## Background
A small online shop sells voice gadgets that run open firmware to students and people who work from home. It wants a desk voice-assistant figure: a seated character with a screen for a face, which perches on the edge of a shelf and lets two jointed legs dangle. The shop assembles and repairs its goods itself. It cannot wait years for tooling to pay back.

## Goals
- Hear a speaker at 1 m and be understood at 1 m.
- Show its state and one short word, readable at 0.6 m.
- Have a talk button and an on/off switch.
- Run 2.8 hours unplugged, and recharge within 8 hours.
- Take new firmware through the charging socket.
- Have legs that swing at the flick of a finger and fall back under their own weight.
- Let the shop replace battery, display and loudspeaker with a screwdriver, without cutting or soldering.
- Cost at most €30 to make, for a selling price near €60.

## Constraints
- Volume: 400 a year.
- Size: at most 95 mm above the shelf, 115 mm wide and 80 mm of shelf depth, charging lead apart.
- Mass: at most 110 g.
- Supply: 5 V and at most 4.5 W, from a USB-A charger. The figure has a USB Type-C socket that accepts plug grips up to 12.35 × 6.5 mm.
- Use: dry rooms up to 30 °C.
- Handling loads without damage:
  - 20 N on the talk button
  - 15 N along the on/off switch
  - 20 N on the charging socket when plugging in
  - 30 N downward on one foot with the body held on the shelf
  - 100 N downward on the head

---

## What the shelf and the hand ask for

The figure weighs under 1 N, yet hands load it with 15 to 100 N. Each load needs a short path into plastic, past the switches.

The foot is the hard case. With the knee bent, the foot's middle hangs about 17 mm outside the shelf's edge. If the edge lies 5 mm ahead of the hip bar, a leg taken as stiff acts as a lever: 30 × 16.8 / 5 = 101 N on the hip. Joints that give way let the pull act at the knee, 9.5 mm out, which is milder.

## Where the bulk goes

| Choice | Taken | Set aside | Why it loses |
|---|---|---|---|
| Battery | 902030 pouch, 31.5 mm tall, 10.5 g | 18650, 65 mm long, about 46 g | Standing under a 43 mm head it makes 108 mm; it also adds 35 g |
| Its place | torso | head | foil beside the antenna, and weight high up |
| Leg joints | bars printed inside the eyes | separate pins | six pins to fit per figure, 2,400 a year |
| Head | one shell, drawer from the back | two half shells | a seam all round, and wiring between loose halves |
| Display | 0.96 inch | 1.3 inch, about 35 mm wide | passes the keys, which reach in to 15.9 mm from the middle, only in a head some 4 mm wider |
| Loudspeaker | 8 ohm, 1 W | 4 ohm | a crest of 0.9 A plus 0.37 A for the rest exceeds the cell's 1 A |
| Making | printing | moulding | twelve moulds at even €1,500 are €45 a figure in the first year |

The torso is a hollow cone, 53 mm across at the seat and 41 mm high. The head is 42 × 43 × 42 mm. The arms lean back more than out, so the hands end 33.6 mm behind the torso's axis and 50.1 mm from the middle.

## Legs that fall by themselves

Hip, knee and ankle share one joint: a 3.4 mm bar across an 8.4 mm fork, through an eye 5 mm wide. The bore is 4.4 mm wide and 4.8 mm high. That leaves at least 0.5 mm round the bar, so the pieces print apart, and the extra height gives bridged strands room to sag. The bore flares to 5.4 mm at both faces, and 1.7 mm is free on each side of the eye, so the leg also sways.

No motor is needed. A straight leg of about 6 g, with its weight 30 mm out, gives 0.06 × 30 = 1.8 N mm. Friction on the bar takes about 0.06 × 0.4 × 1.7 = 0.04 N mm.

Under 101 N the bar bends with 101 × 8.4 / 8 = 106 N mm. Over 3.86 mm³ that is 27 MPa along the strands, against about 45 for PLA. The thigh's eye is weaker, since it is pulled across its layers. I estimate 16 MPa in general and 28 at the ridge of the bore, against about 25.

## Keys that a thumb cannot break

The talk button pushes a small switch through a 2 mm rubber pad. After 0.7 mm its flange lands on a keeper. The switch uses 0.2 mm, so the pad (about 13 N/mm) passes on 0.5 × 13 = 6.5 N however hard the push. The flange lands on about 12 mm²: 20 / 12 = 1.7 MPa.

The on/off knob moves a slide switch by a fork. The ends of its 7 mm slot stop it as the lever reaches its detent, so the head's wall takes the 15 N. A funnel on the fork finds the lever when the drawer comes in.

## A drawer in the head

Display, main board and microphone board sit on an inner frame. The rear cover carries the loudspeaker and clicks on to the main board with two broad arms. The whole is wired and tested on the bench, then slides in. Four stops in the shell meet the frame, which leaves 0.4 mm between glass and face.

The microphone listens through a 1.5 mm inlet in the top. Its foam seal runs clear in a groove and is squeezed only by a ramp at the end. The loudspeaker fires backward through 19 holes of 2.2 mm.

## Current, heat and leads

A mean load of 0.18 A on 500 mAh gives 2.78 h. Charging at 145 mA takes 500 / 145 = 3.4 h plus the taper. At 500 mA a linear charger would turn (5 − 3.7) × 0.5 = 0.65 W into heat; here it is 0.19 W.

I expect the main board to run 29 K over the room, 59 °C at worst. PLA softens about there, so whatever carries a warm board is PETG.

One four-wire lead carries supply and USB data from the charger board through the 11 mm neck bore to the main board. The wire plugs have 2, 3, 4 and 5 ways, so each lead is easily told from the others. No wire runs in the legs.

## Twelve printed shapes and a few flat ones

| Pieces | Material | Process | What it asks of the shape |
|---|---|---|---|
| Torso, thighs, shins, feet | PLA | filament printing, one linked print | flat backs, bars short enough to bridge |
| Head shell | PLA | filament printing, face down | everything inside reachable from the back |
| Button cap, slider, key keeper | PLA | filament printing, fine layers, solid | one flat side each |
| Base plate, inner frame, rear cover, speaker clamp | PETG | filament printing | posts and arms standing on a flat face |
| Main, charger and microphone boards | FR4 | etched, placed and reflowed in panels | plain outlines |
| Speaker gasket, cell pad, microphone seal | foam | laser-cut | flat rings and a pad |
| Key pad | NBR | laser-cut | a 3 mm disc |

Bought: display module, loudspeaker, protected cell, two switches, connectors, USB lead, fourteen 2 × 6 screws and four 1.7 × 5. The display must have its pins in the order GND, VCC, SCL, SDA from the front; the kind that begins with VCC would be fed backward.

## Putting it together and opening it again

1. Build and test the drawer.
2. Put both keys into the head's wall and slide the keeper in behind them.
3. Slide the drawer in, with the power lead hanging through the slot in the floor, and drive four screws.
4. Drop the lead through the neck and glue the head to the torso.
5. Fit charger and cell to the base plate, plug in the power lead and then the cell, and drive three screws.

For repair, the base plate gives access to the cell. The drawer comes out by two finger notches. The power and loudspeaker leads each have a spare turn for this.

## The brief, line by line

- **Speech at 1 m, both ways:** to be tested.
- **Text at 0.6 m:** met with 32-row characters, eight to a line. Their capitals, some 22 rows or 3.7 mm tall, span 21 minutes of arc; the usual least is 16. A 16-row character is 2.7 mm tall with its margins, which is too small.
- **Button and switch:** met. The button needs 1.6 N and the figure weighs about 0.8 N, so the user must pinch the head.
- **2.8 h unplugged:** just missed on paper; the nominal capacity leaves no reserve. 500 / 180 is 2.78 h, a hair short, so the mean load must fall or the cell grow before a test can confirm it.
- **Recharge in 8 h:** met, 3.4 h plus taper.
- **Firmware through the socket:** met; the USB pair reaches the controller.
- **Legs fall back:** met after a flick, 1.8 against 0.04 N mm. A leg that is folded up past the vertical by hand can lean on the chest and stay there.
- **Screwdriver repair:** met for the display, and for a battery and a loudspeaker that are stocked with lead and plug already on. A broken leg costs a new torso print, and a head shell too, since the two are glued.
- **€30:** not costed; parts, print hours and assembly must be priced before release. Printing without moulds, the linked legs and the stock modules serve it.
- **400 a year:** met by printing, with no tooling: 400 / 250 = 1.6 figures a working day, work for a few desktop printers.
- **Size:** met, at 84 mm high, 100 mm wide and 72 mm of shelf, with the edge 5 mm ahead of the hip bar.
- **110 g:** estimated at 85 g; to be weighed.
- **5 V, 4.5 W:** missed on paper at the worst moment. The peak budget of 0.9 A is exactly the limit, and 0.82 A of load with 0.145 A of charging would make 0.97 A. The firmware must cap the crests of sound, or charging must pause for them; neither is settled yet.
- **Plug grips:** met; the window is 13.2 × 7.6 mm.
- **30 °C rooms:** to be tested, since the head has no vents and its shell is PLA.
- **20 N on the button, 15 N on the switch:** met, at 1.7 MPa on the flange and about 6 MPa on the slot's end, against PLA's 25 or so even across its layers.
- **20 N on the socket:** met. Two 5 mm posts see 10 × 6.4 / 12.1 = 5 MPa, and printed PETG bears over 20 across its layers.
- **30 N on a foot:** missed at the worst place. The eye is over its limit at the ridge of the bore with the edge 5 mm ahead of the hip bar, and a nearer edge levers harder. Before release the shelf's edge must be kept from acting as a fulcrum under the thighs, and the eyes must be shown to carry 30 N on the foot with the hip at its lower stop. The model doesn't have this yet: nothing in it keeps the edge from levering the thighs, and its eyes are still the ones that go over their limit.
- **100 N on the head:** to be tested. About 200 mm² of neck carries it at 0.5 MPa, but the head's roof is only 1.4 mm thick over the seal's groove, and an off-centre push strains the glue.

design.py (build123d, millimetres) builds the pieces and their assembly, and ends with product, the parts list, where each made piece names the folder of its shop programs. Its other words: bodies: what moves as one, the first standing still; joins: how the copies of a body hold; joints: a tree, each at 0 in the pose drawn; holds_by: the pair that keeps a setting, or hand, or load; stops: copies that meet at the end of a range; cables: drawn only; order: each copy with the way it comes from, and how far; show: about six seconds of the product at work; prop: only held or worked on; bends: pressed aside as the other moves; yearly: how many are made in a year; spec: the ratings, loads, sizes and flows of such a product; drives: what moves each axis. Part 1 of 2:

FILE: design.py
"""Desk voice-assistant figure: a printed shelf sitter with a display in its head and two dangling legs."""

import math

from build123d import *


UP = (Align.CENTER, Align.CENTER, Align.MIN)
DOWN = (Align.CENTER, Align.CENTER, Align.MAX)
SIDES = (1, -1)

# Printed fits and screws
WALL = 2
FIT = 0.2  # a side, where one piece locates in another
SLIDE = 0.3  # a side, where one piece moves in another
LEAD_IN = 0.4
SCREW_D, SCREW_L = 2, 6  # thread-forming pan-head screws
PILOT_D, PILOT_DEPTH, CLEAR_D, BOSS_D = 1.6, 5.4, 2.4, 5
SINK_D, SINK_DEPTH, UNDER_HEAD = 4.2, 2, 1.6  # counterbore, and the plastic that the head draws down
PAD_D, PAD_H = 6.6, SINK_DEPTH + UNDER_HEAD
SMALL_SCREW_D, SMALL_SCREW_L, SMALL_PILOT_D = 1.7, 5, 1.35  # the display's screws
PCB_T, PCB_SCREW_HOLE = 1.2, 2.2

# Leg links. A link's origin is the middle of its eye; it runs to -y and its flat back looks to -z.
# Torso and legs are one print: the legs lie straight on their backs, and each eye is printed round the cross bar of the fork before it.
LEG_R, LEG_AXIS, LEG_BACK = 6.8, -0.4, 4
LEG_TOP = LEG_R + LEG_AXIS
BAR_D, BAR_ROOT = 3.4, 0.4  # the cross bar is one piece with both cheeks, and spreads where it meets them
LINK_GAP = 0.5  # a side, between pieces that are printed in place to move
EYE_W, EYE_NOSE, EYE_EDGE = 5, 3.9, 0.5
EYE_CHIN, EYE_HEEL, EYE_BROW = (3.4, -2), (1.6, -LEG_BACK), (2.2, 3.6)
EYE_BORE, EYE_CORNER = BAR_D + 2 * LINK_GAP, 2.1
EYE_WAIST, EYE_FLARE = 0.8, 0.5  # the bore flares fore and aft to both faces, which lets the leg swing sideways; its floor stays full
EYE_RISE = 0.4  # the bore is this much taller than wide, which gives the bridged bar and the roof room to sag
FORK_W, FORK_TIP, FORK_UNDERCUT = 8.4, 3.3, 2.6
HIP_X, HIP_Y, HIP_THROAT, HIP_ROOT, HIP_END_R = 12.2, -33.2, 6.6, 20, 3.2
HIP_Z = LEG_BACK + EYE_RISE
THIGH_L, THIGH_SHOULDER, THIGH_THROAT, THIGH_ROUNDS, THIGH_CREST = 14.5, 5, 6.2, (4.2, 3.2), 3.5
SHIN_L, SHIN_SHOULDER, SHIN_THROAT, SHIN_ROUNDS, SHIN_CREST, SHIN_EDGE = 13.2, 4.8, 5.4, (1.6, 1.8), 3.5, 0.4
COLLAR_AT, COLLAR_L, COLLAR_ROUND, FOOT_CREST = 5.4, 7, 2.8, 4.5
# Sections of the shoe from heel to toe: height over the flat back, half width, instep and sole from the ankle
SHOE = [(0, 7.6, 9.8, 19.4), (3, 9, 8.8, 20.4), (7, 10, 8.2, 21), (11, 10.3, 8.1, 21.2), (14.5, 9.7, 8.7, 21), (17.5, 8.4, 9.8, 20.4), (20, 6.3, 11.3, 19.3), (21.8, 3.8, 13.1, 17.9), (22.6, 1.3, 14.8, 16.4)]
LEG_RANGES = {"hip": (-66, 68), "knee": (-62, 100), "ankle": (-40, 94)}  # bend from the straight leg until the links touch, down positive
LEFT_POSE = ((3, 13, 0, 0.2), (80, 2, -5, 0.2), (19, 1, 0, 0.2))
RIGHT_POSE = ((2, 13, 0, 0.3), (72.5, -1, 0, 0), (28, 5, 0, 0))

# Torso. Its origin is the middle of the seat.
TORSO_R, TORSO_TOP_R, TORSO_H = 26.5, 12.2, 41
CHEST_FOOT, CHEST_TOP = 24.6, 10.4  # the flat chest, from the axis
TAPER = (TORSO_R - TORSO_TOP_R) / TORSO_H
TORSO_WALL = 2.1  # measured level
VAULT_FROM, VAULT_TO = 34, 40.4  # the hollow closes to the neck at a slope that prints freely
NECK_W, NECK_D, NECK_CORNER, NECK_H, NECK_BORE = 16, 15, 4, 1.8, 11  # keyed spigot
# Balls of the left arm as x, y, z, radius; a limb runs from one ball to the next
SHOULDER, CUFF = (18.2, 1.3, 21.3, 6.4), (26.8, 19, 4.5, 6)
ARM_R = (4.3, 5)
SHOULDER_BLEND, HIP_BLEND = 0.6, 1.2
PALM_AT, PALM_SIZE, PALM_TURN = (35, 21.5, 1), (9, 6.2, 4.4), 18
FINGERS = [((31, 17.6, 1, 3.4), (43.8, 12.2, 0.8, 2)), ((37, 20, 0.8, 3.3), (47.8, 21.2, 0.8, 2.3)), ((37, 23, 0.8, 3.4), (46.6, 27.2, 0.8, 2.3)), ((35, 25, 0.8, 3.2), (43.4, 31.4, 0.8, 2.2))]

BASE_T = 2.4
BASE_R, BASE_FLAT = (round(r - TORSO_WALL - TAPER * BASE_T, 1) for r in (TORSO_R, CHEST_FOOT))
BASE_SCREWS = [(0, -17), (17.2, 8.5), (-17.2, 8.5)]
CELL_T, CELL_W, CELL_L, CELL_GUARD = 9, 20, 31.5, 4.5  # pouch cell 902030 and its protection board
CELL_Y, CELL_PLAY = -5.5, 0.5
CELL_PAD, CELL_PAD_R = (16, 16, 1), 2
CRADLE_T, CRADLE_H, FENCE_T, FENCE_H = 1.6, 20, 1.2, 8
CRADLE_Y = CELL_Y - CELL_T / 2 - CELL_PAD[2]  # the cell is taped to a wall in front of it
CHARGER_Z = 6
CHARGER_OUTLINE = [(13.5, 1), (13.5, 16), (8.5, 19.6), (-8.5, 19.6), (-13.5, 16), (-13.5, 1)]
CHARGER_SCREWS = [(10.3, 14.2), (-10.3, 14.2)]
CHARGER_REST = (0, 3)
CELL_SOCKET_AT, SUPPLY_SOCKET_AT = (-9.5, 3.2), (8.9, 3.2)
# USB Type-C receptacle, 8.94 x 3.26, with the standard's 8.34 x 2.56 mouth
PORT_W, PORT_H, PORT_L, PORT_MOUTH, PORT_DEPTH, PORT_Y = 8.94, 3.26, 7.3, (8.34, 2.56), 6.2, 20
PORT_Z = CHARGER_Z + PCB_T + PORT_H / 2
PORT_LEGS = [(4.32, 0.53, 1.7), (4.32, 4.7, 1.2)]  # x, y from the receptacle's back, slot length
PORT_PEG, PORT_HOLE, PORT_TONGUE = (2.89, 1.05), 0.65, (6.7, 0.7, 4.4)
PORT_WINDOW, PORT_CORNER = (13.2, 7.6), 0.6  # clears the largest USB Type-C grip, 12.35 x 6.5, even with square corners

# Head. Its origin is the middle of the face; y runs to the back.
HEAD_W, HEAD_H, HEAD_D, FACE_Y = 42, 43, 42, -15.5
HEAD_R, FACE_BEVEL, BACK_R, FACE_T = 2, 1.1, 1.3, 1.6
ROOM_X, ROOM_Z = HEAD_W / 2 - WALL, HEAD_H / 2 - WALL
WINDOW_W, WINDOW_H, WINDOW_R, WINDOW_Z, WINDOW_BEVEL = 24.4, 13.2, 0.6, 3.1, 1.2
COLUMN_X, COLUMN_Z, COLUMN_R = 15.8, 16.3, 2.3  # corner columns that take the cover's screws
CORNERS = [(a * COLUMN_X, b * COLUMN_Z) for a in SIDES for b in SIDES]
COLUMN_END = HEAD_D - PAD_H
LEAD_SLOT = 7  # in the floor, from the neck to the back: the power lead hangs through it as the drawer slides in

# Keys
KEYS_Y, RIM_H, KEYS_PROUD = 15.5, 1, 3.2
BUTTON_Z, BUTTON_RIM, BUTTON_D, BUTTON_DIMPLE = 9, 7.4, 3.6, 2.2  # the rim is a hexagon, measured across its flats
SLIDER_Z, SLIDER_RIM, SLIDER_KNOB = -9.3, (10.4, 6), (4.6, 2.6)
KEYS_X, KEYS_DEPTH = 17.7, 1.8  # the backs of both flanges, and how far pad and fork reach inward from there
BUTTON_FLANGE_D, BUTTON_FLANGE_T, BUTTON_STOP = 6, 1, 0.7  # the flange lands on the keeper after this stroke
KEY_PAD_D, KEY_PAD_T = 3, 2  # 70 Shore A, about 13 N/mm: it takes the stroke past the click, so the switch gets under 10 N however hard the push
SWITCH_BODY, SWITCH_LEVER, SWITCH_AXIS, SWITCH_TRAVEL = (4.4, 8.6, 4.7), (4, 2, 2), 2.5, 2  # OS102011MA1Q
SLIDER_TRAVEL = SWITCH_TRAVEL + 2 * FIT  # the knob meets the end of its slot as the lever reaches its detent
SLIDER_TOP, SLIDER_AT = SLIDER_Z + SLIDER_TRAVEL / 2, SLIDER_Z + SWITCH_TRAVEL / 2  # its upper stop, and where it stands switched on
SLIDER_FLANGE_T, SLIDER_LIFT, SLIDER_TAIL, SLIDER_HEEL, SLIDER_TAIL_W = 1.2, 0.1, 12, 5.2, 6.3  # a long flange, so the knob cannot cock
FORK_HALF, FUNNEL_HALF, FUNNEL_FROM, FUNNEL_ANGLE = 4.4, 3.5, 2.2, 20  # the funnel finds the lever wherever knob and lever stand
FUNNEL_END = FUNNEL_FROM + round((FUNNEL_HALF - SWITCH_LEVER[1] / 2 - FIT) / math.tan(math.radians(FUNNEL_ANGLE)), 1)
SLIDER_FRONT = -SLIDER_KNOB[1] / 2  # flange, fork and knob are flush on this side, and are printed on it

# Key keeper: it slides in behind both flanges, in a dovetail on the wall
KEEPER_X, KEEPER_Y, KEEPER_PLAY, KEEPER_LIP, KEEPER_BEVEL, KEEPER_RAIL = 15.8, 10, 0.15, 0.5, 1, 2
KEEPER_Z = (SLIDER_TOP + FORK_HALF + SLIDE, COLUMN_Z - COLUMN_R - KEEPER_PLAY)
KEEPER_SLOT = KEY_PAD_D + 2 * LEAD_IN

# Display module, 0.96 inch OLED, 128 x 64
OLED_W, OLED_H, OLED_HOLES, OLED_HOLE_D = 27.3, 27.8, (23.5, 23.8), 2
GLASS = (26.7, 19.3, 1.8)
RIBBON_W, RIBBON_T, RIBBON_NOTCH, RIBBON_ROW = 12, 0.6, (14, 2), (22, -8.5, -4.5)  # the solder row's width, and from where to where it lies
OLED_Z = WINDOW_Z - 2  # the lit area lies toward the pins
GLASS_GAP = 0.4
OLED_Y = FACE_T + GLASS_GAP + GLASS[2]
OLED_SCREWS = [(a * OLED_HOLES[0] / 2, OLED_Z + b * OLED_HOLES[1] / 2) for a in SIDES for b in SIDES]
HEADER_Z, HEADER_PITCH, HEADER_BAR, HEADER_SOCKET_H, HEADER_HOLE = OLED_Z + 12.4, 2.54, 2.5, 5, 1
HEADER_PINS = [(k - 1.5) * HEADER_PITCH for k in range(4)]

# Inner frame. With its boards and the rear cover it makes one drawer, which is wired on the bench.
FRAME_Y, FRAME_T, FRAME_TOP = OLED_Y + PCB_T, SMALL_SCREW_L, 15.3
FRAME_X = KEYS_X - KEYS_DEPTH - LEAD_IN  # frame and main board slide in past the keys
FRAME_NOSE_X, FRAME_RAMP, PAD_RAMP_W = 14.1, 6.4, 2.4  # its sides are ramps that press both keys outward
FRAME_WINDOW = (25.8, OLED_Z - OLED_H / 2 - 0.5)  # width and floor: ribbon, solder row and parts on the display's back stay free
OLED_BOSS_R = 1.25 * SMALL_SCREW_D
SKID_W, SKID_T = 4.4, 2.6  # the four corners by which it slides between the head's columns
SKID_X, SKID_Z = COLUMN_X - COLUMN_R - FIT, ROOM_Z - FIT

# Main board, with its places as seen from the back
POST_H = 7.6  # a little over the display's header and its socket
MAIN_Y, MAIN_SIDE, MAIN_H = FRAME_Y + POST_H, 35, 33
MAIN_SCREWS = [(8.3, 13.8), (8.3, -13.8), (-12.6, 0.3)]
MAIN_EARS, WIRE_NOTCH = 1, (9, 0.8)  # the ears shut the microphone board in; its wires pass between them
MIC_SOCKET_AT, POWER_SOCKET_AT, SPEAKER_SOCKET_AT = (-9.2, 13.7), (0.8, -13.6), (-6, -14.5)
TACT_BODY, TACT_STEM, TACT_TRAVEL = (2.6, 4.5, 3.3), (0.85, 2, 1.2), 0.2  # SKRT series
TACT_PEG, TACT_PEG_HOLE = (-0.1, 2.125), 0.9  # its two guide pegs, 2.05 behind the stem's tip, take the push into the board
TACT_X = KEYS_X - KEYS_DEPTH - TACT_STEM[0] - TACT_BODY[0] / 2
SWITCH_PITCH, SWITCH_HOLE, SWITCH_LUGS, SWITCH_LUG_HOLE = 2, 0.9, 8.2, 1.5
SWITCH_X = KEYS_X - SWITCH_LEVER[0] - SWITCH_BODY[0] / 2
KEYS_AXIS = KEYS_Y - MAIN_Y - PCB_T  # the keys' middle above the board

# 1.25 mm wire-to-board connectors, no two leads with the same number of ways
WAY_PITCH, WAY_HOLE, SOCKET_D, SOCKET_H, SOCKET_OFFSET, SOCKET_WALL, PLUG_TOP = 1.25, 0.5, 3.2, 4.2, 0.45, 0.4, 5.7
SPEAKER_WAYS, CELL_WAYS, POWER_WAYS, MIC_WAYS = 2, 3, 4, 5
PLUG_GRIP = 0.04  # by which a plug is tight in its socket

# Microphone, under an inlet in the top
MIC_BOARD, MIC_BOARD_T, MIC_NOSE, MIC_PORT_D = (17, 9), 0.8, 2.6, 0.5
MIC_Y, MIC_RAIL, MIC_RAIL_X = MAIN_Y - FIT - MIC_BOARD[1] / 2, 1.2, 9.7
INLET_D, INLET_PAD, SEAL_D, SEAL_T, SEAL_FITTED = 1.5, 0.6, 6, 2, 1.3  # squeezed 35%, and 25% when the frame settles on the floor
MIC_Z = ROOM_Z - INLET_PAD - SEAL_FITTED  # the board's upper face
SEAL_GROOVE, SEAL_RAMP = 0.6, 8  # the seal runs clear in a groove of the ceiling, and meets a gentle ramp only at the end
SEAL_COLLAR_T, SEAL_COLLAR_END = 0.9, 14.4  # a collar of the frame keeps it over the port
MIC_PADS = [((k - 2) * 1.5, 3.1) for k in range(MIC_WAYS)]

# Rear cover and loudspeaker
GRILLE_D, GRILLE_PITCH = 2.2, 4.6  # 19 holes, 16% of the cone
SPEAKER_D, SPEAKER_H, SPEAKER_RIM, SPEAKER_RIM_H, SPEAKER_SHEET = 28, 5, 2, 0.6, 0.5
SPEAKER_TRAY, SPEAKER_FLOOR, SPEAKER_CUP, SPEAKER_VENT = 2.6, 22, 13.5, 2.2
SPEAKER_TAGS = [(s * 1.35, -(SPEAKER_FLOOR + SPEAKER_CUP) / 4, -SPEAKER_TRAY - 1.3) for s in SIDES]
GASKET_T, GASKET_FITTED = 2, 1.3
SEAT_RING_T, SEAT_RING_H = 1.2, 3.8
CLAMP_T, CLAMP_RIM_H, CLAMP_BORE = 1.6, 2, 24.4
CLAMP_SCREWS = [(12.2, 12.2), (-12.2, -12.2)]
ARM_END, ARM_ROOT_H, ARM_ROOT_T = FRAME_Y + FRAME_T, 5.4, 4.2  # two broad forked arms press the frame home by its corners
RIB_H = WALL - SLIDE  # the rib in the floor's slot ends short of the head's underside, clear of the torso and its glue
CATCH = 0.6  # their barbs click over the main board's edges; in the head, floor and ceiling keep them shut
NOTCH_W, NOTCH_H, NOTCH_DEPTH, NOTCH_UNDERCUT = 10, 2.8, 3, 0.8  # finger and thumb draw the drawer out by these
CLAMP_SEAT = GASKET_FITTED + SPEAKER_RIM_H + SPEAKER_SHEET + CLAMP_RIM_H  # above the cover's inside

# USB lead: Type-A shell 12 x 4.5, Type-C shell 8.25 x 2.4
LEAD_D = 2.8
A_SHELL, A_SHEET, A_GRIP, A_RELIEF = (12, 4.5, 12), 0.3, (15, 7.4, 13), (6, 5)
C_SHELL, C_OUT, C_GRIP, C_RELIEF = (8.25, 2.4), 6.65, (11, 6, 14), (4.6, 4)
PLUG_A_AT, PLUG_A_TURN = (72, -34, 6.65), (92, -11, -45)
LEAD_ARCH = [((12, 54, 37.5), (1, 0.4, 0.15)), ((39, 59, 55.5), (1, -0.1, 0.7)), ((66, 51, 65), (1, -0.6, 0)), ((86, 30, 52), (0.3, -1, -1)), ((88, 3, 22), (-0.1, -1, -1))]

SEAT_H, STAND_AT, STAND_R, STAND_BEVEL, STAND_RING = 33, (-5, 48.4), 89, 2.5, (91.5, 4)


def across(*at):
    """A location whose z runs along the product's x."""
    return Location(at, (0, 90, 0))


def level(y):
    """A plane square to the head's depth, at y; x and z keep their sense, and it looks to the face."""
    return Plane.XZ.offset(-y)


def ways(count):
    return [(k - (count - 1) / 2) * WAY_PITCH for k in range(count)]


def pilots(depth=PILOT_DEPTH):
    """The hole for a thread-forming screw, with its lead-in; the mouth lies on z = 0."""
    with BuildPart() as hole:
        Cylinder(PILOT_D / 2, depth, align=DOWN)
        Cone(PILOT_D / 2, PILOT_D / 2 + SLIDE, SLIDE, align=DOWN)
    return hole.part


def limb(a, b):
    """A tapered rod with round ends, from one ball to another."""
    way = Vector(b[:3]) - Vector(a[:3])
    lean = math.asin((a[3] - b[3]) / way.length)
    root, tip = ((at + r * math.sin(lean), -r * math.cos(lean)) for at, r in ((0, a[3]), (way.length, b[3])))
    with BuildPart() as rod:
        with BuildSketch(Plane(origin=a[:3], x_dir=way, z_dir=way.cross(Vector(0, 0, 1)))):
            with BuildLine():
                RadiusArc((-a[3], 0), root, -a[3])
                Line(root, tip)
                RadiusArc(tip, (way.length + b[3], 0), -b[3])
                Line((way.length + b[3], 0), (-a[3], 0))
            make_face()
        revolve(axis=Axis(a[:3], way))
    return rod.part


def barrel(start, end, rounds):
    """The round body of a leg link, flat at the back, with a radius at each end."""
    with BuildPart() as body:
        with BuildSketch(Plane.XY.offset(LEG_AXIS)) as half:
            Polygon((0, -start), (0, -end), (LEG_R, -end), (LEG_R, -start), align=None)
            for at, radius in zip((start, end), rounds):
                if radius:
                    fillet(half.vertices().sort_by_distance((LEG_R, -at, 0))[0], radius)
        revolve(axis=Axis((0, 0, LEG_AXIS), (0, 1, 0)))
        split(bisect_by=Plane.XY.offset(-LEG_BACK))
    return body.part


def eye(root, crest, top):
    """The loop that hangs on the bar of the link before; its top is level from crest to root."""
    with BuildPart() as loop:
        with BuildSketch(Plane.YZ):
            with BuildLine():
                Polyline((-crest, top), (-root, top), (-root, -LEG_BACK), EYE_HEEL, EYE_CHIN)
                Spline(EYE_CHIN, (EYE_NOSE, 0), EYE_BROW, (-crest, top), tangents=((1, 1.5), (-1, 0)))
            make_face()
        extrude(amount=EYE_W / 2, both=True)
        fillet([e for f in loop.faces().filter_by(Axis.X) for e in f.edges() if e.center().Z > -1 and e.center().Y > -root + 0.1], EYE_EDGE)
        for x, flare in ((-EYE_W / 2, EYE_FLARE), (-EYE_WAIST / 2, 0), (EYE_WAIST / 2, 0), (EYE_W / 2, EYE_FLARE)):
            with BuildSketch(Plane.YZ.offset(x)):
                with Locations((0, EYE_RISE / 2)):
                    RectangleRounded(EYE_BORE + 2 * flare, EYE_BORE + EYE_RISE, EYE_CORNER)
        loft(ruled=True, mode=Mode.SUBTRACT)
    return loop.part


def fork(throat, undercut, bar_z=0):
    """What is cut away for a fork: the notch and the relief under the cheeks. The cross bar stays, along x at bar_z."""
    cheek, bar = FORK_W / 2, BAR_D / 2
    with BuildPart() as room:
        with BuildSketch():
            with Locations((0, throat - FORK_W)):
                SlotOverall(2 * FORK_W, FORK_W, rotation=90)
        extrude(amount=2 * LEG_R, both=True)
        if undercut:
            with BuildSketch(Plane.YZ):
                Polygon((-FORK_TIP - 1, undercut - LEG_BACK + 1), (-FORK_TIP - 1, -LEG_BACK - 1), (undercut - FORK_TIP + 1, -LEG_BACK - 1), align=None)
            extrude(amount=2 * LEG_R, both=True)
        with BuildSketch(Plane.XY.offset(bar_z)):
            Polygon((0, 0), (cheek + BAR_ROOT, 0), (cheek + BAR_ROOT, bar + 2 * BAR_ROOT), (cheek - BAR_ROOT, bar), (0, bar), align=None)
            mirror(about=Plane.YZ)
        revolve(axis=Axis((0, 0, bar_z), (1, 0, 0)), mode=Mode.SUBTRACT)
    return room.part


def link(length, shoulder, throat, rounds, crest, undercut):
    with BuildPart() as piece:
        add(eye(length - throat + 2, crest, LEG_TOP + FIT))
        add(barrel(-LEG_R, length, (0, 0)), mode=Mode.INTERSECT)  # the eye's top is as round as the body
        add(barrel(shoulder, length + FORK_TIP, rounds))
        with Locations((0, -length, 0)):
            add(fork(throat, undercut), mode=Mode.SUBTRACT)
    return piece.part


def make_thigh():
    return link(THIGH_L, THIGH_SHOULDER, THIGH_THROAT, THIGH_ROUNDS, THIGH_CREST, FORK_UNDERCUT)


def make_shin():
    with BuildPart() as shin:
        add(link(SHIN_L, SHIN_SHOULDER, SHIN_THROAT, SHIN_ROUNDS, SHIN_CREST, 0))
        fillet(shin.edges().sort_by_distance((0, SHIN_THROAT - SHIN_L - FIT, LEG_TOP))[0], SHIN_EDGE)  # the notch's rim, all round
    return shin.part


def make_foot():
    with BuildPart() as foot:
        for height, half, instep, sole in SHOE:
            with BuildSketch(Plane.XY.offset(height - LEG_BACK)):
                with Locations((0, -(instep + sole) / 2)):
                    Ellipse(half, (sole - instep) / 2)
        loft()
        add(barrel(COLLAR_AT, COLLAR_AT + COLLAR_L, (COLLAR_ROUND, 0)))
        add(eye(COLLAR_AT + COLLAR_L - 1, FOOT_CREST, LEG_TOP + FIT))
    return foot.part


def trunk(wall):
    """The torso's cone with its flat chest, smaller by wall."""
    with BuildPart() as cone:
        Cone(TORSO_R - wall, TORSO_TOP_R - wall, TORSO_H, align=UP)
        split(bisect_by=Plane((0, wall - CHEST_FOOT, 0), z_dir=(0, TORSO_H, CHEST_TOP - CHEST_FOOT)))
    return cone.part


def base_outline(play):
    with BuildSketch() as outline:
        Circle(BASE_R - play)
        with Locations((0, play - BASE_FLAT)):
            Rectangle(2 * BASE_R, BASE_R, align=(Align.CENTER, Align.MAX), mode=Mode.SUBTRACT)
    return outline.sketch


def neck_outline(play):
    with BuildSketch() as outline:
        Rectangle(NECK_W + 2 * play, NECK_D + 2 * play)
        chamfer(outline.vertices(), NECK_CORNER)
    return outline.sketch


def make_torso():
    hips = [(s * HIP_X, HIP_Y, LEG_BACK) for s in SIDES]
    with BuildPart() as arm:
        add(limb((*SHOULDER[:3], ARM_R[0]), (*CUFF[:3], ARM_R[1])))
        with Locations(CUFF[:3]):
            Sphere(CUFF[3])
        palm = Plane(origin=PALM_AT).rotated((0, 0, PALM_TURN))
        for turn in (-75, -50, -25, 0, 25, 50, 75):
            along, girth = math.sin(math.radians(turn)), math.cos(math.radians(turn))
            with BuildSketch(Plane(origin=palm.origin + palm.x_dir * PALM_SIZE[0] * along, x_dir=palm.y_dir, z_dir=palm.x_dir)):
                Ellipse(PALM_SIZE[1] * girth, PALM_SIZE[2] * girth)
        loft()
        for knuckle, tip in FINGERS:
            add(limb(knuckle, tip))
        split(bisect_by=Plane.XY)
    with BuildPart() as hollow:
        with BuildSketch(Plane.XZ):
            Polygon((0, BASE_T), (BASE_R, BASE_T), (TORSO_R - TORSO_WALL - TAPER * VAULT_FROM, VAULT_FROM), (NECK_BORE / 2, VAULT_TO), (NECK_BORE / 2, TORSO_H + NECK_H), (0, TORSO_H + NECK_H), align=None)
        revolve(axis=Axis.Z)
        split(bisect_by=Plane((0, -BASE_FLAT, BASE_T), z_dir=(0, TORSO_H, CHEST_TOP - CHEST_FOOT)))
        with BuildSketch(Plane.XY.offset(PAD_H)):  # the screw bosses stay, each tied to the wall
            for x, y in BASE_SCREWS:
                SlotCenterPoint((1.3 * x, 1.3 * y), (x, y), BOSS_D)
        extrude(amount=2 * SCREW_L, mode=Mode.SUBTRACT)
        extrude(base_outline(0), amount=BASE_T)
    with BuildPart() as torso:
        add(trunk(0))
        with Locations(*[(s * SHOULDER[0], *SHOULDER[1:3]) for s in SIDES]):
            Sphere(SHOULDER[3])
        fillet(torso.edges(Select.LAST).filter_by(GeomType.BSPLINE), SHOULDER_BLEND)
        with Locations(*hips):
            add(barrel(-HIP_ROOT, FORK_TIP, (0, HIP_END_R)))
        fillet([edge for edge in torso.edges(Select.LAST) if edge.center().Z > FIT and edge.geom_type not in (GeomType.LINE, GeomType.CIRCLE)], HIP_BLEND)
        with Locations(*hips):
            add(fork(HIP_THROAT, FORK_UNDERCUT, HIP_Z - LEG_BACK), mode=Mode.SUBTRACT)
        add(arm.part)
        mirror(arm.part, about=Plane.YZ)
        with BuildSketch(Plane.XY.offset(TORSO_H)):
            add(neck_outline(0))
        extrude(amount=NECK_H)
        chamfer(torso.faces().sort_by(Axis.Z)[-1].edges(), LEAD_IN)
        add(hollow.part, mode=Mode.SUBTRACT)
        with Locations((0, 0, TORSO_H + NECK_H)):  # leads the power lead's plug into the neck
            Cone(NECK_BORE / 2, NECK_BORE / 2 + 2 * SLIDE, 2 * SLIDE, align=DOWN, mode=Mode.SUBTRACT)
        with Locations(*[Location((x, y, PAD_H), (180, 0, 0)) for x, y in BASE_SCREWS]):
            add(pilots(), mode=Mode.SUBTRACT)
        with BuildSketch(level(TORSO_R)):
            with Locations((0, PORT_Z)):
                Rectangle(*PORT_WINDOW)
            chamfer(vertices(), PORT_CORNER)
        extrude(amount=TORSO_R / 2, mode=Mode.SUBTRACT)
    return torso.part


def make_base_plate():
    with BuildPart() as plate:
        extrude(base_outline(FIT), amount=BASE_T)
        chamfer(plate.edges().filter_by(Plane.XY), LEAD_IN)
        with Locations(*BASE_SCREWS):
            Cylinder(PAD_D / 2, PAD_H, align=UP)
        with Locations(*CHARGER_SCREWS):
            Cylinder(BOSS_D / 2, CHARGER_Z, align=UP)
        with Locations(CHARGER_REST):
            Cylinder(1.5, CHARGER_Z, align=UP)
        with BuildSketch(Plane.XY.offset(BASE_T)):  # the wall that the cell is taped to
            with Locations((0, CRADLE_Y - CRADLE_T / 2)):
                Rectangle(CELL_PAD[0], CRADLE_T)
        extrude(amount=CRADLE_H)
        pocket = (CELL_W + 2 * CELL_PLAY, CELL_T + CELL_PAD[2] + CELL_PLAY)
        with BuildSketch(Plane.XY.offset(BASE_T)):  # a fence round its foot
            with Locations((0, CRADLE_Y + pocket[1] / 2)):
                RectangleRounded(pocket[0] + 2 * FENCE_T, pocket[1] + 2 * FENCE_T, FENCE_T)
                Rectangle(*pocket, mode=Mode.SUBTRACT)
        extrude(amount=FENCE_H)
        with Locations(*BASE_SCREWS):
            Cylinder(CLEAR_D / 2, PAD_H, align=UP, mode=Mode.SUBTRACT)
            Cylinder(SINK_D / 2, SINK_DEPTH, align=UP, mode=Mode.SUBTRACT)
        with Locations(*[(x, y, CHARGER_Z) for x, y in CHARGER_SCREWS]):
            add(pilots(), mode=Mode.SUBTRACT)
    return plate.part


def columns(play):
    """The four corner columns of the head, larger by play, each run out into its corner."""
    with BuildSketch() as outline:
        for x, z in CORNERS:
            with Locations((x + math.copysign(COLUMN_R, x), z + math.copysign(COLUMN_R, z))):
                RectangleRounded(4 * COLUMN_R + 2 * play, 4 * COLUMN_R + 2 * play, COLUMN_R + play)
    return outline.sketch


def keeper_section(play):
    """The key keeper's dovetail, seen from the face."""
    low, high = KEEPER_Z[0] - play, KEEPER_Z[1] + play
    side = ((KEEPER_X, KEEPER_BEVEL), (KEEPER_X + KEEPER_LIP, KEEPER_BEVEL), (KEEPER_X + KEEPER_LIP + KEEPER_BEVEL, 0), (ROOM_X, 0))
    with BuildSketch() as section:
        Polygon(*[(x, low + step) for x, step in side], *[(x, high - step) for x, step in side[::-1]], align=None)
    return section.sketch


def make_head_shell():
    with BuildPart() as shell:
        with BuildSketch(level(0)):
            RectangleRounded(HEAD_W, HEAD_H, HEAD_R)
        extrude(amount=-HEAD_D)
        chamfer(shell.faces().sort_by(Axis.Y)[0].edges(), FACE_BEVEL)
        fillet(shell.faces().sort_by(Axis.Y)[-1].edges(), BACK_R)
        with BuildSketch(level(FACE_T)):
            Rectangle(2 * ROOM_X, 2 * ROOM_Z)
            add(columns(0), mode=Mode.SUBTRACT)
        extrude(amount=-HEAD_D, mode=Mode.SUBTRACT)
        with BuildSketch(level(HEAD_D - PAD_H)):  # the cover sinks in flush
            Rectangle(2 * ROOM_X, 2 * ROOM_Z)
        extrude(amount=-PAD_H, mode=Mode.SUBTRACT)
        # lead-ins at the mouth and on the ends of the columns
        chamfer(shell.faces().sort_by(Axis.Y)[-1].inner_wires()[0].edges(), LEAD_IN)
        chamfer([edge for edge in shell.edges().filter_by_position(Axis.Y, COLUMN_END, COLUMN_END) if abs(edge.center().X) < ROOM_X - FIT and abs(edge.center().Z) < ROOM_Z - FIT], LEAD_IN)
        with Locations(*[Location((x, COLUMN_END, z), (-90, 0, 0)) for x, z in CORNERS]):
            add(pilots(), mode=Mode.SUBTRACT)
        with BuildSketch(level(FACE_T)):  # the frame's corners stop on these, so nothing bears on the glass
            with GridLocations(2 * (SKID_X + FIT) - SKID_W, 2 * ROOM_Z - SKID_T, 2, 2):
                Rectangle(SKID_W, SKID_T)
        extrude(amount=FACE_T - FRAME_Y)
        # dovetail of the key keeper
        with BuildSketch(level(FACE_T)):
            Polygon((KEEPER_X, KEEPER_Z[0] - KEEPER_RAIL), (ROOM_X, KEEPER_Z[0] - KEEPER_RAIL), (ROOM_X, COLUMN_Z - COLUMN_R + LEAD_IN), (KEEPER_X, COLUMN_Z - COLUMN_R + LEAD_IN), align=None)
        extrude(amount=FACE_T - COLUMN_END + LEAD_IN)
        with BuildSketch(level(KEEPER_Y)):
            add(keeper_section(KEEPER_PLAY))
        extrude(amount=KEEPER_Y - COLUMN_END, mode=Mode.SUBTRACT)
        # room for the slider, out of the lower rail and column; its rear end slopes, to print freely
        floor, front, rear = SLIDER_TOP - SLIDER_TRAVEL - SLIDER_HEEL - SLIDE, KEYS_Y + SLIDER_FRONT - SLIDE, KEYS_Y + FUNNEL_END + SLIDE
        with BuildSketch(Plane.XY.offset(floor)):
            Polygon((ROOM_X, front), (ROOM_X, rear), (SKID_X, rear + ROOM_X - SKID_X), (SKID_X, front), align=None)
        extrude(amount=-floor, mode=Mode.SUBTRACT)
        # bevelled window
        for y, more in ((0, WINDOW_BEVEL), (WINDOW_BEVEL, 0)):
            with BuildSketch(level(y)):
                with Locations((0, WINDOW_Z)):
                    RectangleRounded(WINDOW_W + 2 * more, WINDOW_H + 2 * more, WINDOW_R + more)
        loft(ruled=True, mode=Mode.SUBTRACT)
        with BuildSketch(level(0)):
            with Locations((0, WINDOW_Z)):
                RectangleRounded(WINDOW_W, WINDOW_H, WINDOW_R)
        extrude(amount=-FACE_T, mode=Mode.SUBTRACT)
        # raised rims and openings of the two keys
        with BuildSketch(Plane.YZ.offset(HEAD_W / 2)):
            with Locations((KEYS_Y, BUTTON_Z)):
                RegularPolygon(BUTTON_RIM / 2, 6, major_radius=False, rotation=90)
            with Locations((KEYS_Y, SLIDER_Z)):
                SlotOverall(*SLIDER_RIM, rotation=90)
        extrude(amount=RIM_H)
        fillet(shell.edges().group_by(Axis.X)[-1], 0.9 * RIM_H)
        with BuildSketch(Plane.YZ.offset(ROOM_X)):
            with Locations((KEYS_Y, BUTTON_Z)):
                Circle(BUTTON_D / 2 + SLIDE)
            with Locations((KEYS_Y, SLIDER_Z)):
                RectangleRounded(SLIDER_KNOB[1] + 2 * SLIDE, SLIDER_KNOB[0] + SLIDER_TRAVEL, 1)
        extrude(amount=WALL + RIM_H, mode=Mode.SUBTRACT)
        chamfer([edge for rim in shell.faces().filter_by(Axis.X).filter_by_position(Axis.X, ROOM_X, ROOM_X) for hole in rim.inner_wires() for edge in hole.edges()], SLIDE)
        # neck socket, and the slot for the power lead
        with BuildSketch(Plane.XY.offset(-HEAD_H / 2)):
            with Locations((0, -FACE_Y)):
                add(neck_outline(FIT))
        extrude(amount=WALL, mode=Mode.SUBTRACT)
        chamfer(shell.faces().sort_by(Axis.Z)[0].inner_wires()[0].edges(), SLIDE)
        with BuildSketch(Plane.XY.offset(-HEAD_H / 2)):
            side = ((LEAD_SLOT / 2, -FACE_Y), (LEAD_SLOT / 2, HEAD_D - WALL), (LEAD_SLOT / 2 + WALL / 2, HEAD_D))
            Polygon(*side, *[(-x, y) for x, y in side[::-1]], align=None)
        extrude(amount=WALL, mode=Mode.SUBTRACT)
        # microphone inlet, on a pad; the groove and the ramp bring the seal to it
        with BuildSketch(Plane.XY.offset(ROOM_Z)):
            with Locations((0, MIC_Y)):
                Rectangle(SEAL_D + 1, HEAD_D, align=(Align.CENTER, Align.MIN))
        extrude(amount=SEAL_GROOVE, mode=Mode.SUBTRACT)
        with BuildSketch(Plane.YZ):
            brow = MIC_Y + SEAL_D / 2 + SLIDE
            Polygon((FACE_T, ROOM_Z + SEAL_GROOVE), (FACE_T, ROOM_Z - INLET_PAD), (brow, ROOM_Z - INLET_PAD), (brow + SEAL_RAMP, ROOM_Z + SEAL_GROOVE), align=None)
        extrude(amount=(SEAL_D + 1) / 2, both=True)
        with Locations((0, MIC_Y, HEAD_H / 2)):
            Cylinder(INLET_D / 2, WALL + INLET_PAD, align=DOWN, mode=Mode.SUBTRACT)
    return shell.part


def make_rear_cover():
    """Back of the drawer. The outside lies on z = 0; x and y are the head's x and z."""
    under, reach, lead_end = SKID_Z - SKID_T, HEAD_D - ARM_END, HEAD_D + FACE_Y - NECK_D / 2 - 2 * FIT
    with BuildPart() as cover:
        with BuildSketch():
            RectangleRounded(2 * (ROOM_X - FIT), 2 * (ROOM_Z - FIT), 1)
        extrude(amount=WALL)
        chamfer(cover.edges().group_by(Axis.Z)[0], SLIDE)
        with BuildSketch(Plane.XY.offset(WALL)):
            RectangleRounded(2 * (ROOM_X - FIT), 2 * (ROOM_Z - FIT), 1)
            add(columns(PAD_D / 2 - COLUMN_R), mode=Mode.INTERSECT)  # pads for the screws
        extrude(amount=PAD_H - WALL)
        chamfer(cover.edges().group_by(Axis.Z)[-1], SLIDE)
        with BuildSketch(Plane.XY.offset(WALL)):  # seat of the loudspeaker
            Circle(SPEAKER_D / 2 + SLIDE + SEAT_RING_T)
            Circle(SPEAKER_D / 2 + SLIDE, mode=Mode.SUBTRACT)
        extrude(amount=SEAT_RING_H)
        chamfer(cover.edges().group_by(Axis.Z)[-1].sort_by(SortBy.RADIUS)[0], LEAD_IN)
        with Locations(*[(x, y, WALL) for x, y in CLAMP_SCREWS]):
            Cylinder(BOSS_D / 2, CLAMP_SEAT, align=UP)
        with Locations(*[(x, y, WALL + CLAMP_SEAT) for x, y in CLAMP_SCREWS]):
            add(pilots(SCREW_L - CLAMP_T + 0.6), mode=Mode.SUBTRACT)
        with BuildSketch(Plane.XY.offset(WALL)):  # roots of the arms
            with GridLocations(0, 2 * SKID_Z - ARM_ROOT_T, 1, 2):
                Rectangle(2 * SKID_X, ARM_ROOT_T)
        extrude(amount=ARM_ROOT_H - WALL)
        for s, gap, crotch in ((1, 2 * MIC_RAIL_X, HEAD_D - SEAL_COLLAR_END - FIT), (-1, LEAD_SLOT, lead_end)):  # forked round the microphone and the power lead
            with BuildSketch(Plane.XZ.offset(-s * SKID_Z)):
                with Locations((0, (WALL + reach) / 2)):
                    Rectangle(2 * SKID_X, reach - WALL)
                with Locations((0, crotch)):
                    RectangleRounded(gap + 2 * FIT, reach, FIT, align=(Align.CENTER, Align.MIN), mode=Mode.SUBTRACT)
            extrude(amount=s * SKID_T)
        chamfer(cover.edges().group_by(Axis.Z)[-1], SLIDE)
        with BuildPart() as barbs:  # a long ramp ahead, 45 degrees behind
            with BuildSketch(Plane.YZ.offset(MIC_RAIL_X + FIT)):
                heel, height = HEAD_D - MAIN_Y - FIT / 2, under - MAIN_H / 2 + CATCH
                Polygon((under, heel), (under, reach - SLIDE), (under - height, heel + height), align=None)
                mirror(about=Plane.YZ)
            extrude(amount=SKID_X - MIC_RAIL_X - FIT)
        mirror(barbs.part, about=Plane.YZ)
        with BuildSketch(Plane.YZ):  # undercut finger notches at top and bottom
            Polygon((SKID_Z - NOTCH_H, 0), (SKID_Z, 0), (SKID_Z, NOTCH_DEPTH), (SKID_Z - NOTCH_H - NOTCH_UNDERCUT, NOTCH_DEPTH), align=None)
            mirror(about=Plane.YZ)
        extrude(amount=NOTCH_W / 2, both=True, mode=Mode.SUBTRACT)
        with BuildSketch(Plane.YZ):  # this rib closes the slot in the head's floor
            Polygon((-SKID_Z, PAD_H), (-SKID_Z, lead_end), (-SKID_Z - RIB_H, lead_end), (-SKID_Z - RIB_H, PAD_H + RIB_H), align=None)
        extrude(amount=LEAD_SLOT / 2 - FIT, both=True)
        chamfer(cover.edges().filter_by(Axis.Y).filter_by_position(Axis.Y, -HEAD_H / 2, -SKID_Z).group_by(Axis.Z)[-1], LEAD_IN)
        with Locations(*CORNERS):
            Cylinder(CLEAR_D / 2, PAD_H, align=UP, mode=Mode.SUBTRACT)
            Cylinder(SINK_D / 2, SINK_DEPTH, align=UP, mode=Mode.SUBTRACT)
        with BuildSketch():  # grille
            Circle(GRILLE_D / 2)
            for ring in (1, 2):
                with PolarLocations(ring * GRILLE_PITCH, 6 * ring):
                    Circle(GRILLE_D / 2)
        extrude(amount=WALL, mode=Mode.SUBTRACT)
    return cover.part


def make_speaker_clamp():
    """The face under the screw heads lies on z = 0; the rim that presses the basket points to -z."""
    with BuildPart() as clamp:
        with BuildSketch():
            Circle(SPEAKER_D / 2 + SLIDE + SEAT_RING_T)
            SlotCenterPoint((0, 0), CLAMP_SCREWS[0], BOSS_D + 0.4)
        extrude(amount=-CLAMP_T)
        with BuildSketch(Plane.XY.offset(-CLAMP_T)):
            Circle(SPEAKER_D / 2)
        extrude(amount=-CLAMP_RIM_H)
        chamfer(clamp.edges().group_by(Axis.Z)[0], SLIDE)
        Hole(CLAMP_BORE / 2)
        with Locations(*CLAMP_SCREWS):
            Hole(CLEAR_D / 2)
    return clamp.part


def microphone_outline(play):
    with BuildSketch() as outline:
        Rectangle(MIC_BOARD[0] + 2 * play, MIC_BOARD[1] + play)
        chamfer(outline.vertices().group_by(Axis.Y)[0], MIC_NOSE)
    return outline.sketch


def make_inner_frame():
    """Carries display, main board and microphone. It touches the display's back only round its four screws and along its two side edges."""
    rail, wall, back = MIC_BOARD[0] / 2 - MIC_RAIL, FRAME_WINDOW[0] / 2, MAIN_Y - SLIDE
    with BuildPart() as frame:
        with BuildSketch(level(FRAME_Y)):
            Rectangle(2 * FRAME_X, 2 * SKID_Z)
            add(columns(FIT), mode=Mode.SUBTRACT)
            with Locations((0, -SKID_Z)):  # the power lead passes under the frame when the drawer is drawn out
                Rectangle(2 * (SKID_X - SKID_W), 2 * SKID_T, mode=Mode.SUBTRACT)
        extrude(amount=-FRAME_T)
        chamfer(frame.edges().group_by(Axis.Y)[0], LEAD_IN)
        with BuildSketch(level(FRAME_Y + FRAME_T)):  # side walls, and the rails of the microphone board
            with GridLocations(FRAME_X + wall, 0, 2, 1):
                Rectangle(FRAME_X - wall, 2 * (COLUMN_Z - COLUMN_R - FIT))
            with Locations((0, FRAME_TOP)):
                Rectangle(2 * MIC_RAIL_X, SKID_Z - FRAME_TOP, align=(Align.CENTER, Align.MIN))
        extrude(amount=FRAME_Y + FRAME_T - back)
        with BuildSketch(level(FRAME_Y)):  # window, with a boss left in each corner
            with Locations((0, FRAME_TOP)):
                Rectangle(2 * wall, FRAME_TOP - FRAME_WINDOW[1], align=(Align.CENTER, Align.MAX))
                Rectangle(2 * rail, ROOM_Z, align=(Align.CENTER, Align.MIN))
            with Locations(*[(x + math.copysign(OLED_BOSS_R, x), z + math.copysign(OLED_BOSS_R, z)) for x, z in OLED_SCREWS]):
                RectangleRounded(4 * OLED_BOSS_R, 4 * OLED_BOSS_R, OLED_BOSS_R, mode=Mode.SUBTRACT)
        extrude(amount=FRAME_Y - back, mode=Mode.SUBTRACT)
        with BuildSketch(level(FRAME_Y)):  # posts of the main board
            with Locations(*[(-u, v) for u, v in MAIN_SCREWS]):
                Circle(BOSS_D / 2)
        extrude(amount=FRAME_Y - MAIN_Y)
        with BuildSketch():  # the middle post grows out of the wall, clear of the display's parts
            Polygon((wall, FRAME_Y), (wall, FRAME_Y + SLIDE), (wall - BOSS_D, FRAME_Y + SLIDE + BOSS_D), (wall - BOSS_D, FRAME_Y), align=None)
        extrude(amount=BOSS_D, both=True, mode=Mode.SUBTRACT)
        with BuildSketch():  # ramps of both sides
            Polygon((FRAME_NOSE_X, FRAME_Y), (FRAME_X, FRAME_Y), (FRAME_X, FRAME_Y + FRAME_RAMP), align=None)
            mirror(about=Plane.YZ)
        extrude(amount=COLUMN_Z, both=True, mode=Mode.SUBTRACT)
        with BuildSketch(Plane.XY.offset(BUTTON_Z)):  # this one carries the button's pad on to the switch's stem
            Polygon((FRAME_NOSE_X, FRAME_Y), (KEYS_X - KEYS_DEPTH, FRAME_Y + FRAME_RAMP), (KEYS_X - KEYS_DEPTH, back), (FRAME_NOSE_X, back), align=None)
        extrude(amount=PAD_RAMP_W / 2, both=True)
        with BuildSketch(Plane.XY.offset(MIC_Z + FIT)):  # collar of the seal, which also ties the two rails
            with Locations((0, FRAME_Y)):
                Rectangle(2 * MIC_RAIL_X, SEAL_COLLAR_END - FRAME_Y, align=(Align.CENTER, Align.MIN))
            SlotCenterPoint((0, FRAME_Y), (0, MIC_Y), SEAL_D + 2 * FIT, mode=Mode.SUBTRACT)
        extrude(amount=SEAL_COLLAR_T)
        with BuildSketch(Plane.XY.offset(MIC_Z - MIC_BOARD_T)):  # slot of the microphone board, open to the back
            with Locations((0, MIC_Y)):
                add(microphone_outline(FIT))
        extrude(amount=MIC_BOARD_T + FIT, mode=Mode.SUBTRACT)
        with BuildSketch(level(FRAME_Y)):
            with Locations(*OLED_SCREWS):
                Circle(SMALL_PILOT_D / 2)
        extrude(amount=-FRAME_T, mode=Mode.SUBTRACT)
        with Locations(*[Location((-u, MAIN_Y, v), (-90, 0, 0)) for u, v in MAIN_SCREWS]):
            add(pilots(), mode=Mode.SUBTRACT)
    return frame.part


def make_key_keeper():
    """Keeps both keys in the wall, guides the slider's tail and is the button's stop."""
    tail_x, tail_top = KEYS_X - SLIDER_LIFT, SLIDER_TOP + SLIDER_TAIL + LEAD_IN
    with BuildPart() as keeper:
        with BuildSketch(level(KEEPER_Y)):
            add(keeper_section(0))
        extrude(amount=KEEPER_Y - COLUMN_END + FIT)
        chamfer(keeper.edges().group_by(Axis.Y)[0], SLIDE)
        with BuildSketch(Plane.YZ.offset(tail_x)):  # way of the slider's tail
            with Locations((KEYS_Y + SLIDER_FRONT + SLIDER_TAIL_W + SLIDE, tail_top)):
                Rectangle(HEAD_D, HEAD_H, align=(Align.MAX, Align.MAX))
        extrude(amount=WALL, mode=Mode.SUBTRACT)
        for x, width in ((KEYS_X - BUTTON_STOP, BUTTON_FLANGE_D + 2 * SLIDE), (KEEPER_X, KEEPER_SLOT)):  # ways of the button's flange and pad
            with BuildSketch(Plane.YZ.offset(x)):
                SlotCenterPoint((KEEPER_Y, BUTTON_Z), (KEYS_Y, BUTTON_Z), width)
            extrude(amount=ROOM_X - x, mode=Mode.SUBTRACT)
        with Locations((KEYS_X - KEYS_DEPTH + LEAD_IN, 0, BUTTON_Z)):  # groove for the switch's stem
            Box(WALL, 2 * HEAD_D, KEEPER_SLOT, align=(Align.MAX, Align.CENTER, Align.CENTER), mode=Mode.SUBTRACT)
    return keeper.part


def make_button_cap():
    """The flange's back lies on z = 0."""
    top = HEAD_W / 2 + KEYS_PROUD - KEYS_X
    with BuildPart() as cap:
        Cylinder(BUTTON_D / 2, top, align=UP)
        fillet(cap.edges().group_by(Axis.Z)[-1], LEAD_IN)
        Cylinder(BUTTON_FLANGE_D / 2, BUTTON_FLANGE_T, align=UP)
        Cylinder((KEY_PAD_D + FIT) / 2, KEY_PAD_T - KEYS_DEPTH, align=UP, mode=Mode.SUBTRACT)  # seat of the pad
        with Locations((0, 0, top)):
            Cone(BUTTON_DIMPLE / 4, BUTTON_DIMPLE / 2, SLIDE, align=DOWN, mode=Mode.SUBTRACT)
    return cap.part


def make_key_pad():
    with BuildPart() as pad:
        Cylinder(KEY_PAD_D / 2, KEY_PAD_T, align=UP)
    return pad.part


def make_slider():
    """The flange's back lies on z = 0; it slides along x with its tail to -x, and takes the switch's lever from +y."""
    throat, tail = SWITCH_LEVER[1] / 2 + FIT, SLIDER_FRONT + SLIDER_TAIL_W
    with BuildPart() as slider:
        with BuildSketch():
            RectangleRounded(*SLIDER_KNOB, 0.8)
        extrude(amount=HEAD_W / 2 + KEYS_PROUD - KEYS_X)
        fillet(slider.edges().group_by(Axis.Z)[-1], 0.6)
        with BuildSketch():  # flange
            Polygon((-SLIDER_TAIL, SLIDER_FRONT), (SLIDER_HEEL, SLIDER_FRONT), (SLIDER_HEEL, FUNNEL_END), (-FORK_HALF, FUNNEL_END), (-FORK_HALF, tail), (-SLIDER_TAIL, tail), align=None)
        extrude(amount=SLIDER_FLANGE_T)
        with Locations((0, SLIDER_FRONT)):  # fork
            Box(2 * FORK_HALF, FUNNEL_END - SLIDER_FRONT, KEYS_DEPTH, align=(Align.CENTER, Align.MIN, Align.MAX))
        with BuildSketch(Plane.XY.offset(SLIDE)):
            side = ((throat, SLIDER_FRONT), (throat, FUNNEL_FROM), (FUNNEL_HALF, FUNNEL_END))
            Polygon(*side, *[(-x, y) for x, y in side[::-1]], align=None)
        extrude(amount=-KEYS_DEPTH - SLIDE, mode=Mode.SUBTRACT)
    return slider.part


def flat_ring(outer, bore, thickness):
    with BuildPart() as ring:
        Cylinder(outer / 2, thickness, align=UP)
        Hole(bore / 2)
    return ring.part


def make_speaker_gasket():
    return flat_ring(SPEAKER_D, SPEAKER_D - 2 * SPEAKER_RIM, GASKET_T)


def make_microphone_seal():
    return flat_ring(SEAL_D, INLET_D, SEAL_T)


def make_cell_pad():
    with BuildPart() as pad:
        with BuildSketch():
            RectangleRounded(*CELL_PAD[:2], CELL_PAD_R)
        extrude(amount=CELL_PAD[2])
    return pad.part


def socket_pins(*sockets):
    return [(at[0] + x, at[1]) for at, count in sockets for x in ways(count)]


def make_main_board():
    with BuildPart() as board:
        with BuildSketch() as outline:
            Rectangle(MAIN_SIDE, MAIN_H)
            with Locations((0, MAIN_H / 2)):
                Rectangle(MIC_BOARD[0], 2 * MAIN_EARS)
            fillet(outline.vertices().sort_by_distance((0, MAIN_H / 2, 0))[:2], 0.5)
            add(columns(SLIDE), mode=Mode.SUBTRACT)
            with Locations((0, MAIN_H / 2 - WIRE_NOTCH[1])):  # for the microphone's wires
                RectangleRounded(WIRE_NOTCH[0], WIRE_NOTCH[0], 0.7, align=(Align.CENTER, Align.MIN), mode=Mode.SUBTRACT)
            with Locations((-FRAME_X, 0)):  # for the keys
                Rectangle(MAIN_SIDE, MAIN_SIDE, align=(Align.MAX, Align.CENTER), mode=Mode.SUBTRACT)
        extrude(amount=PCB_T)
        for d, places in ((PCB_SCREW_HOLE, MAIN_SCREWS),
                          (WAY_HOLE, socket_pins((MIC_SOCKET_AT, MIC_WAYS), (POWER_SOCKET_AT, POWER_WAYS), (SPEAKER_SOCKET_AT, SPEAKER_WAYS))),
                          (HEADER_HOLE, [(x, HEADER_Z) for x in HEADER_PINS]),
                          (TACT_PEG_HOLE, [(TACT_PEG[0] - TACT_X, BUTTON_Z + s * TACT_PEG[1]) for s in SIDES]),
                          (SWITCH_LUG_HOLE, [(-SWITCH_X, SLIDER_Z + s * SWITCH_LUGS / 2) for s in SIDES]),
                          (SWITCH_HOLE, [(-SWITCH_X, SLIDER_Z + k * SWITCH_PITCH) for k in (-1, 0, 1)])):
            with Locations(*places):
                Hole(d / 2)
    return board.part

def make_charger_board():
    with BuildPart() as board:
        with BuildSketch():
            Polygon(*CHARGER_OUTLINE, align=None)
        extrude(amount=PCB_T)
        for d, places in ((PCB_SCREW_HOLE, CHARGER_SCREWS),
                          (WAY_HOLE, socket_pins((CELL_SOCKET_AT, CELL_WAYS), (SUPPLY_SOCKET_AT, POWER_WAYS))),
                          (PORT_HOLE, [(s * PORT_PEG[0], PORT_Y - PORT_L + PORT_PEG[1]) for s in SIDES])):
            with Locations(*places):
                Hole(d / 2)
        with BuildSketch():
            for x, y, long in PORT_LEGS:
                with Locations(*[(s * x, PORT_Y - PORT_L + y) for s in SIDES]):
                    SlotOverall(long, 0.6, rotation=90)
        extrude(amount=PCB_T, mode=Mode.SUBTRACT)
    return board.part


def make_microphone_board():
    with BuildPart() as board:
        extrude(microphone_outline(0), amount=MIC_BOARD_T)
        Hole(MIC_PORT_D / 2)
    return board.part


# Bought parts


def pan_screw(d, length):
    with BuildPart() as screw:
        with BuildSketch(Plane.XZ):
            Polygon((0, -length), (0.1 * d, -length), (d / 2, 0.8 * d - length), (d / 2, 0), (0.95 * d, 0), (0.95 * d, 0.48 * d), (0.65 * d, 0.83 * d), (0, 0.83 * d), align=None)
        revolve(axis=Axis.Z)
        with BuildSketch(Plane.XY.offset(0.83 * d)):  # cross recess
            Rectangle(d, 0.22 * d)
            Rectangle(0.22 * d, d)
        extrude(amount=-0.5 * d, mode=Mode.SUBTRACT)
    return screw.part


def make_screw():
    return pan_screw(SCREW_D, SCREW_L)


def make_display_screw():
    return pan_screw(SMALL_SCREW_D, SMALL_SCREW_L)


def make_display_board():
    """The front of the module's board lies on z = 0, the glass on +z."""
    pins = [(x, HEADER_Z - OLED_Z) for x in HEADER_PINS]
    with BuildPart() as module:
        with BuildSketch():
            RectangleRounded(OLED_W, OLED_H, 1)
            with GridLocations(*OLED_HOLES, 2, 2):
                Circle(OLED_HOLE_D / 2, mode=Mode.SUBTRACT)
            with Locations((0, -OLED_H / 2)):  # notch for the ribbon
                Rectangle(RIBBON_NOTCH[0], 2 * RIBBON_NOTCH[1], mode=Mode.SUBTRACT)
        extrude(amount=-PCB_T)
        fold = RIBBON_NOTCH[1] - OLED_H / 2
        with BuildSketch(Plane.YZ):  # the ribbon folds through the notch ...
            Polygon((-GLASS[1] / 2, 0), (-GLASS[1] / 2, 1), (fold - RIBBON_T, 1), (fold - RIBBON_T, -PCB_T - RIBBON_T), (fold, -PCB_T - RIBBON_T), (fold, 0), align=None)
        extrude(amount=RIBBON_W / 2, both=True)
        with BuildSketch(Plane.XY.offset(-PCB_T)):  # ... and spreads to its solder row on the back
            side = ((RIBBON_W / 2, fold), (RIBBON_ROW[0] / 2, RIBBON_ROW[1]), (RIBBON_ROW[0] / 2, RIBBON_ROW[2]))
            Polygon(*side, *[(-x, y) for x, y in side[::-1]], align=None)
        extrude(amount=-RIBBON_T)
        with Locations((0, 0, -PCB_T)):
            with GridLocations(2.5, 4, 10, 2):  # chip parts
                Box(1.2, 2, 1, align=DOWN)
            with Locations((0, HEADER_Z - OLED_Z)):
                Box(4 * HEADER_PITCH, HEADER_BAR, HEADER_BAR, align=DOWN)
        with Locations(*[(x, y, 1) for x, y in pins]):
            Box(0.64, 0.64, 1 + PCB_T + HEADER_BAR + 4, align=DOWN)
    return module.part


def make_display_glass():
    with BuildPart() as glass:
        Box(*GLASS, align=UP)
    return glass.part


def make_display_socket():
    with BuildPart() as socket:
        Box(4 * HEADER_PITCH, HEADER_BAR, HEADER_SOCKET_H, align=UP)
        with Locations(*[(x, 0, HEADER_SOCKET_H) for x in HEADER_PINS]):
            Box(0.64, 0.64, HEADER_SOCKET_H - 0.6, align=DOWN, mode=Mode.SUBTRACT)
        with Locations(*[(x, 0) for x in HEADER_PINS]):
            Cylinder(0.35, PCB_T + 1, align=DOWN)
    return socket.part


def plug_outline(count, more=0):
    """Section of a plug, with the rib that keys it."""
    with BuildSketch() as outline:
        with Locations((0, SOCKET_OFFSET)):
            Rectangle((count - 1) * WAY_PITCH + 3 - 2 * SOCKET_WALL + more, SOCKET_D - 2 * SOCKET_WALL)
            Rectangle((count - 1) * WAY_PITCH, SOCKET_D / 2, align=(Align.CENTER, Align.MIN))
    return outline.sketch


def wire_socket(count):
    with BuildPart() as socket:
        with Locations((0, SOCKET_OFFSET)):
            Box((count - 1) * WAY_PITCH + 3, SOCKET_D, SOCKET_H, align=UP)
        with BuildSketch(Plane.XY.offset(1)):
            add(plug_outline(count))
        extrude(amount=SOCKET_H, mode=Mode.SUBTRACT)
        for depth, wall in ((0, SOCKET_WALL / 4), (LEAD_IN, SOCKET_WALL)):  # lead-in
            with BuildSketch(Plane.XY.offset(SOCKET_H - depth)):
                with Locations((0, SOCKET_OFFSET)):
                    Rectangle((count - 1) * WAY_PITCH + 3 - 2 * wall, SOCKET_D - 2 * wall)
        loft(ruled=True, mode=Mode.SUBTRACT)
        with Locations(*[(x, 0) for x in ways(count)]):
            Cylinder(0.18, PCB_T + 1, align=DOWN)
    return socket.part


def wire_plug(count):
    with BuildPart() as plug:
        with BuildSketch(Plane.XY.offset(1)):
            add(plug_outline(count, PLUG_GRIP))
        extrude(amount=PLUG_TOP - 1)
        chamfer(plug.edges().group_by(Axis.Z)[0], FIT)
        with Locations((0, SOCKET_OFFSET, PLUG_TOP)):  # grip
            Box((count - 1) * WAY_PITCH + 3, SOCKET_D, 1, align=DOWN)
    return plug.part


def make_speaker_socket():
    return wire_socket(SPEAKER_WAYS)


def make_speaker_plug():
    return wire_plug(SPEAKER_WAYS)


def make_cell_socket():
    return wire_socket(CELL_WAYS)


def make_cell_plug():
    return wire_plug(CELL_WAYS)


def make_power_socket():
    return wire_socket(POWER_WAYS)


def make_power_plug():
    return wire_plug(POWER_WAYS)


def make_microphone_socket():
    return wire_socket(MIC_WAYS)


def make_microphone_plug():
    return wire_plug(MIC_WAYS)


def make_talk_switch():
    """Side-push tactile switch, standing on z = 0, its stem to -x."""
    with BuildPart() as body:
        Box(*TACT_BODY, align=UP)
        with Locations((-TACT_BODY[0] / 2, 0, KEYS_AXIS)):
            Box(2 * (1 + TACT_TRAVEL), TACT_STEM[1] + 0.1, TACT_STEM[2] + 0.1, mode=Mode.SUBTRACT)
        with Locations(*[(TACT_PEG[0], s * TACT_PEG[1]) for s in SIDES]):  # guide pegs
            Box(0.7, 0.2, 0.8, align=DOWN)
    return body.part


def make_talk_switch_stem():
    with BuildPart() as stem:
        with Locations((1 - TACT_BODY[0] / 2, 0, KEYS_AXIS)):
            Box(1 + TACT_STEM[0], *TACT_STEM[1:], align=(Align.MAX, Align.CENTER, Align.CENTER))
    return stem.part


def make_power_switch():
    """Right-angle slide switch, standing on z = 0, its lever to -x."""
    with BuildPart() as body:
        Box(*SWITCH_BODY, align=UP)
        with Locations((-SWITCH_BODY[0] / 2, 0, SWITCH_AXIS)):
            Box(4, SWITCH_LEVER[1] + SWITCH_TRAVEL, SWITCH_LEVER[2] + 0.1, mode=Mode.SUBTRACT)
        with GridLocations(0, SWITCH_PITCH, 1, 3):
            Box(0.3, 0.5, PCB_T + 1.5, align=DOWN)
        with GridLocations(0, SWITCH_LUGS, 1, 2):
            Box(1.2, 0.4, PCB_T + 1.5, align=DOWN)
    return body.part


def make_power_switch_lever():
    with BuildPart() as lever:
        with Locations((2 - SWITCH_BODY[0] / 2, 0, SWITCH_AXIS)):
            Box(2 + SWITCH_LEVER[0], *SWITCH_LEVER[1:], align=(Align.MAX, Align.CENTER, Align.CENTER))
    return lever.part
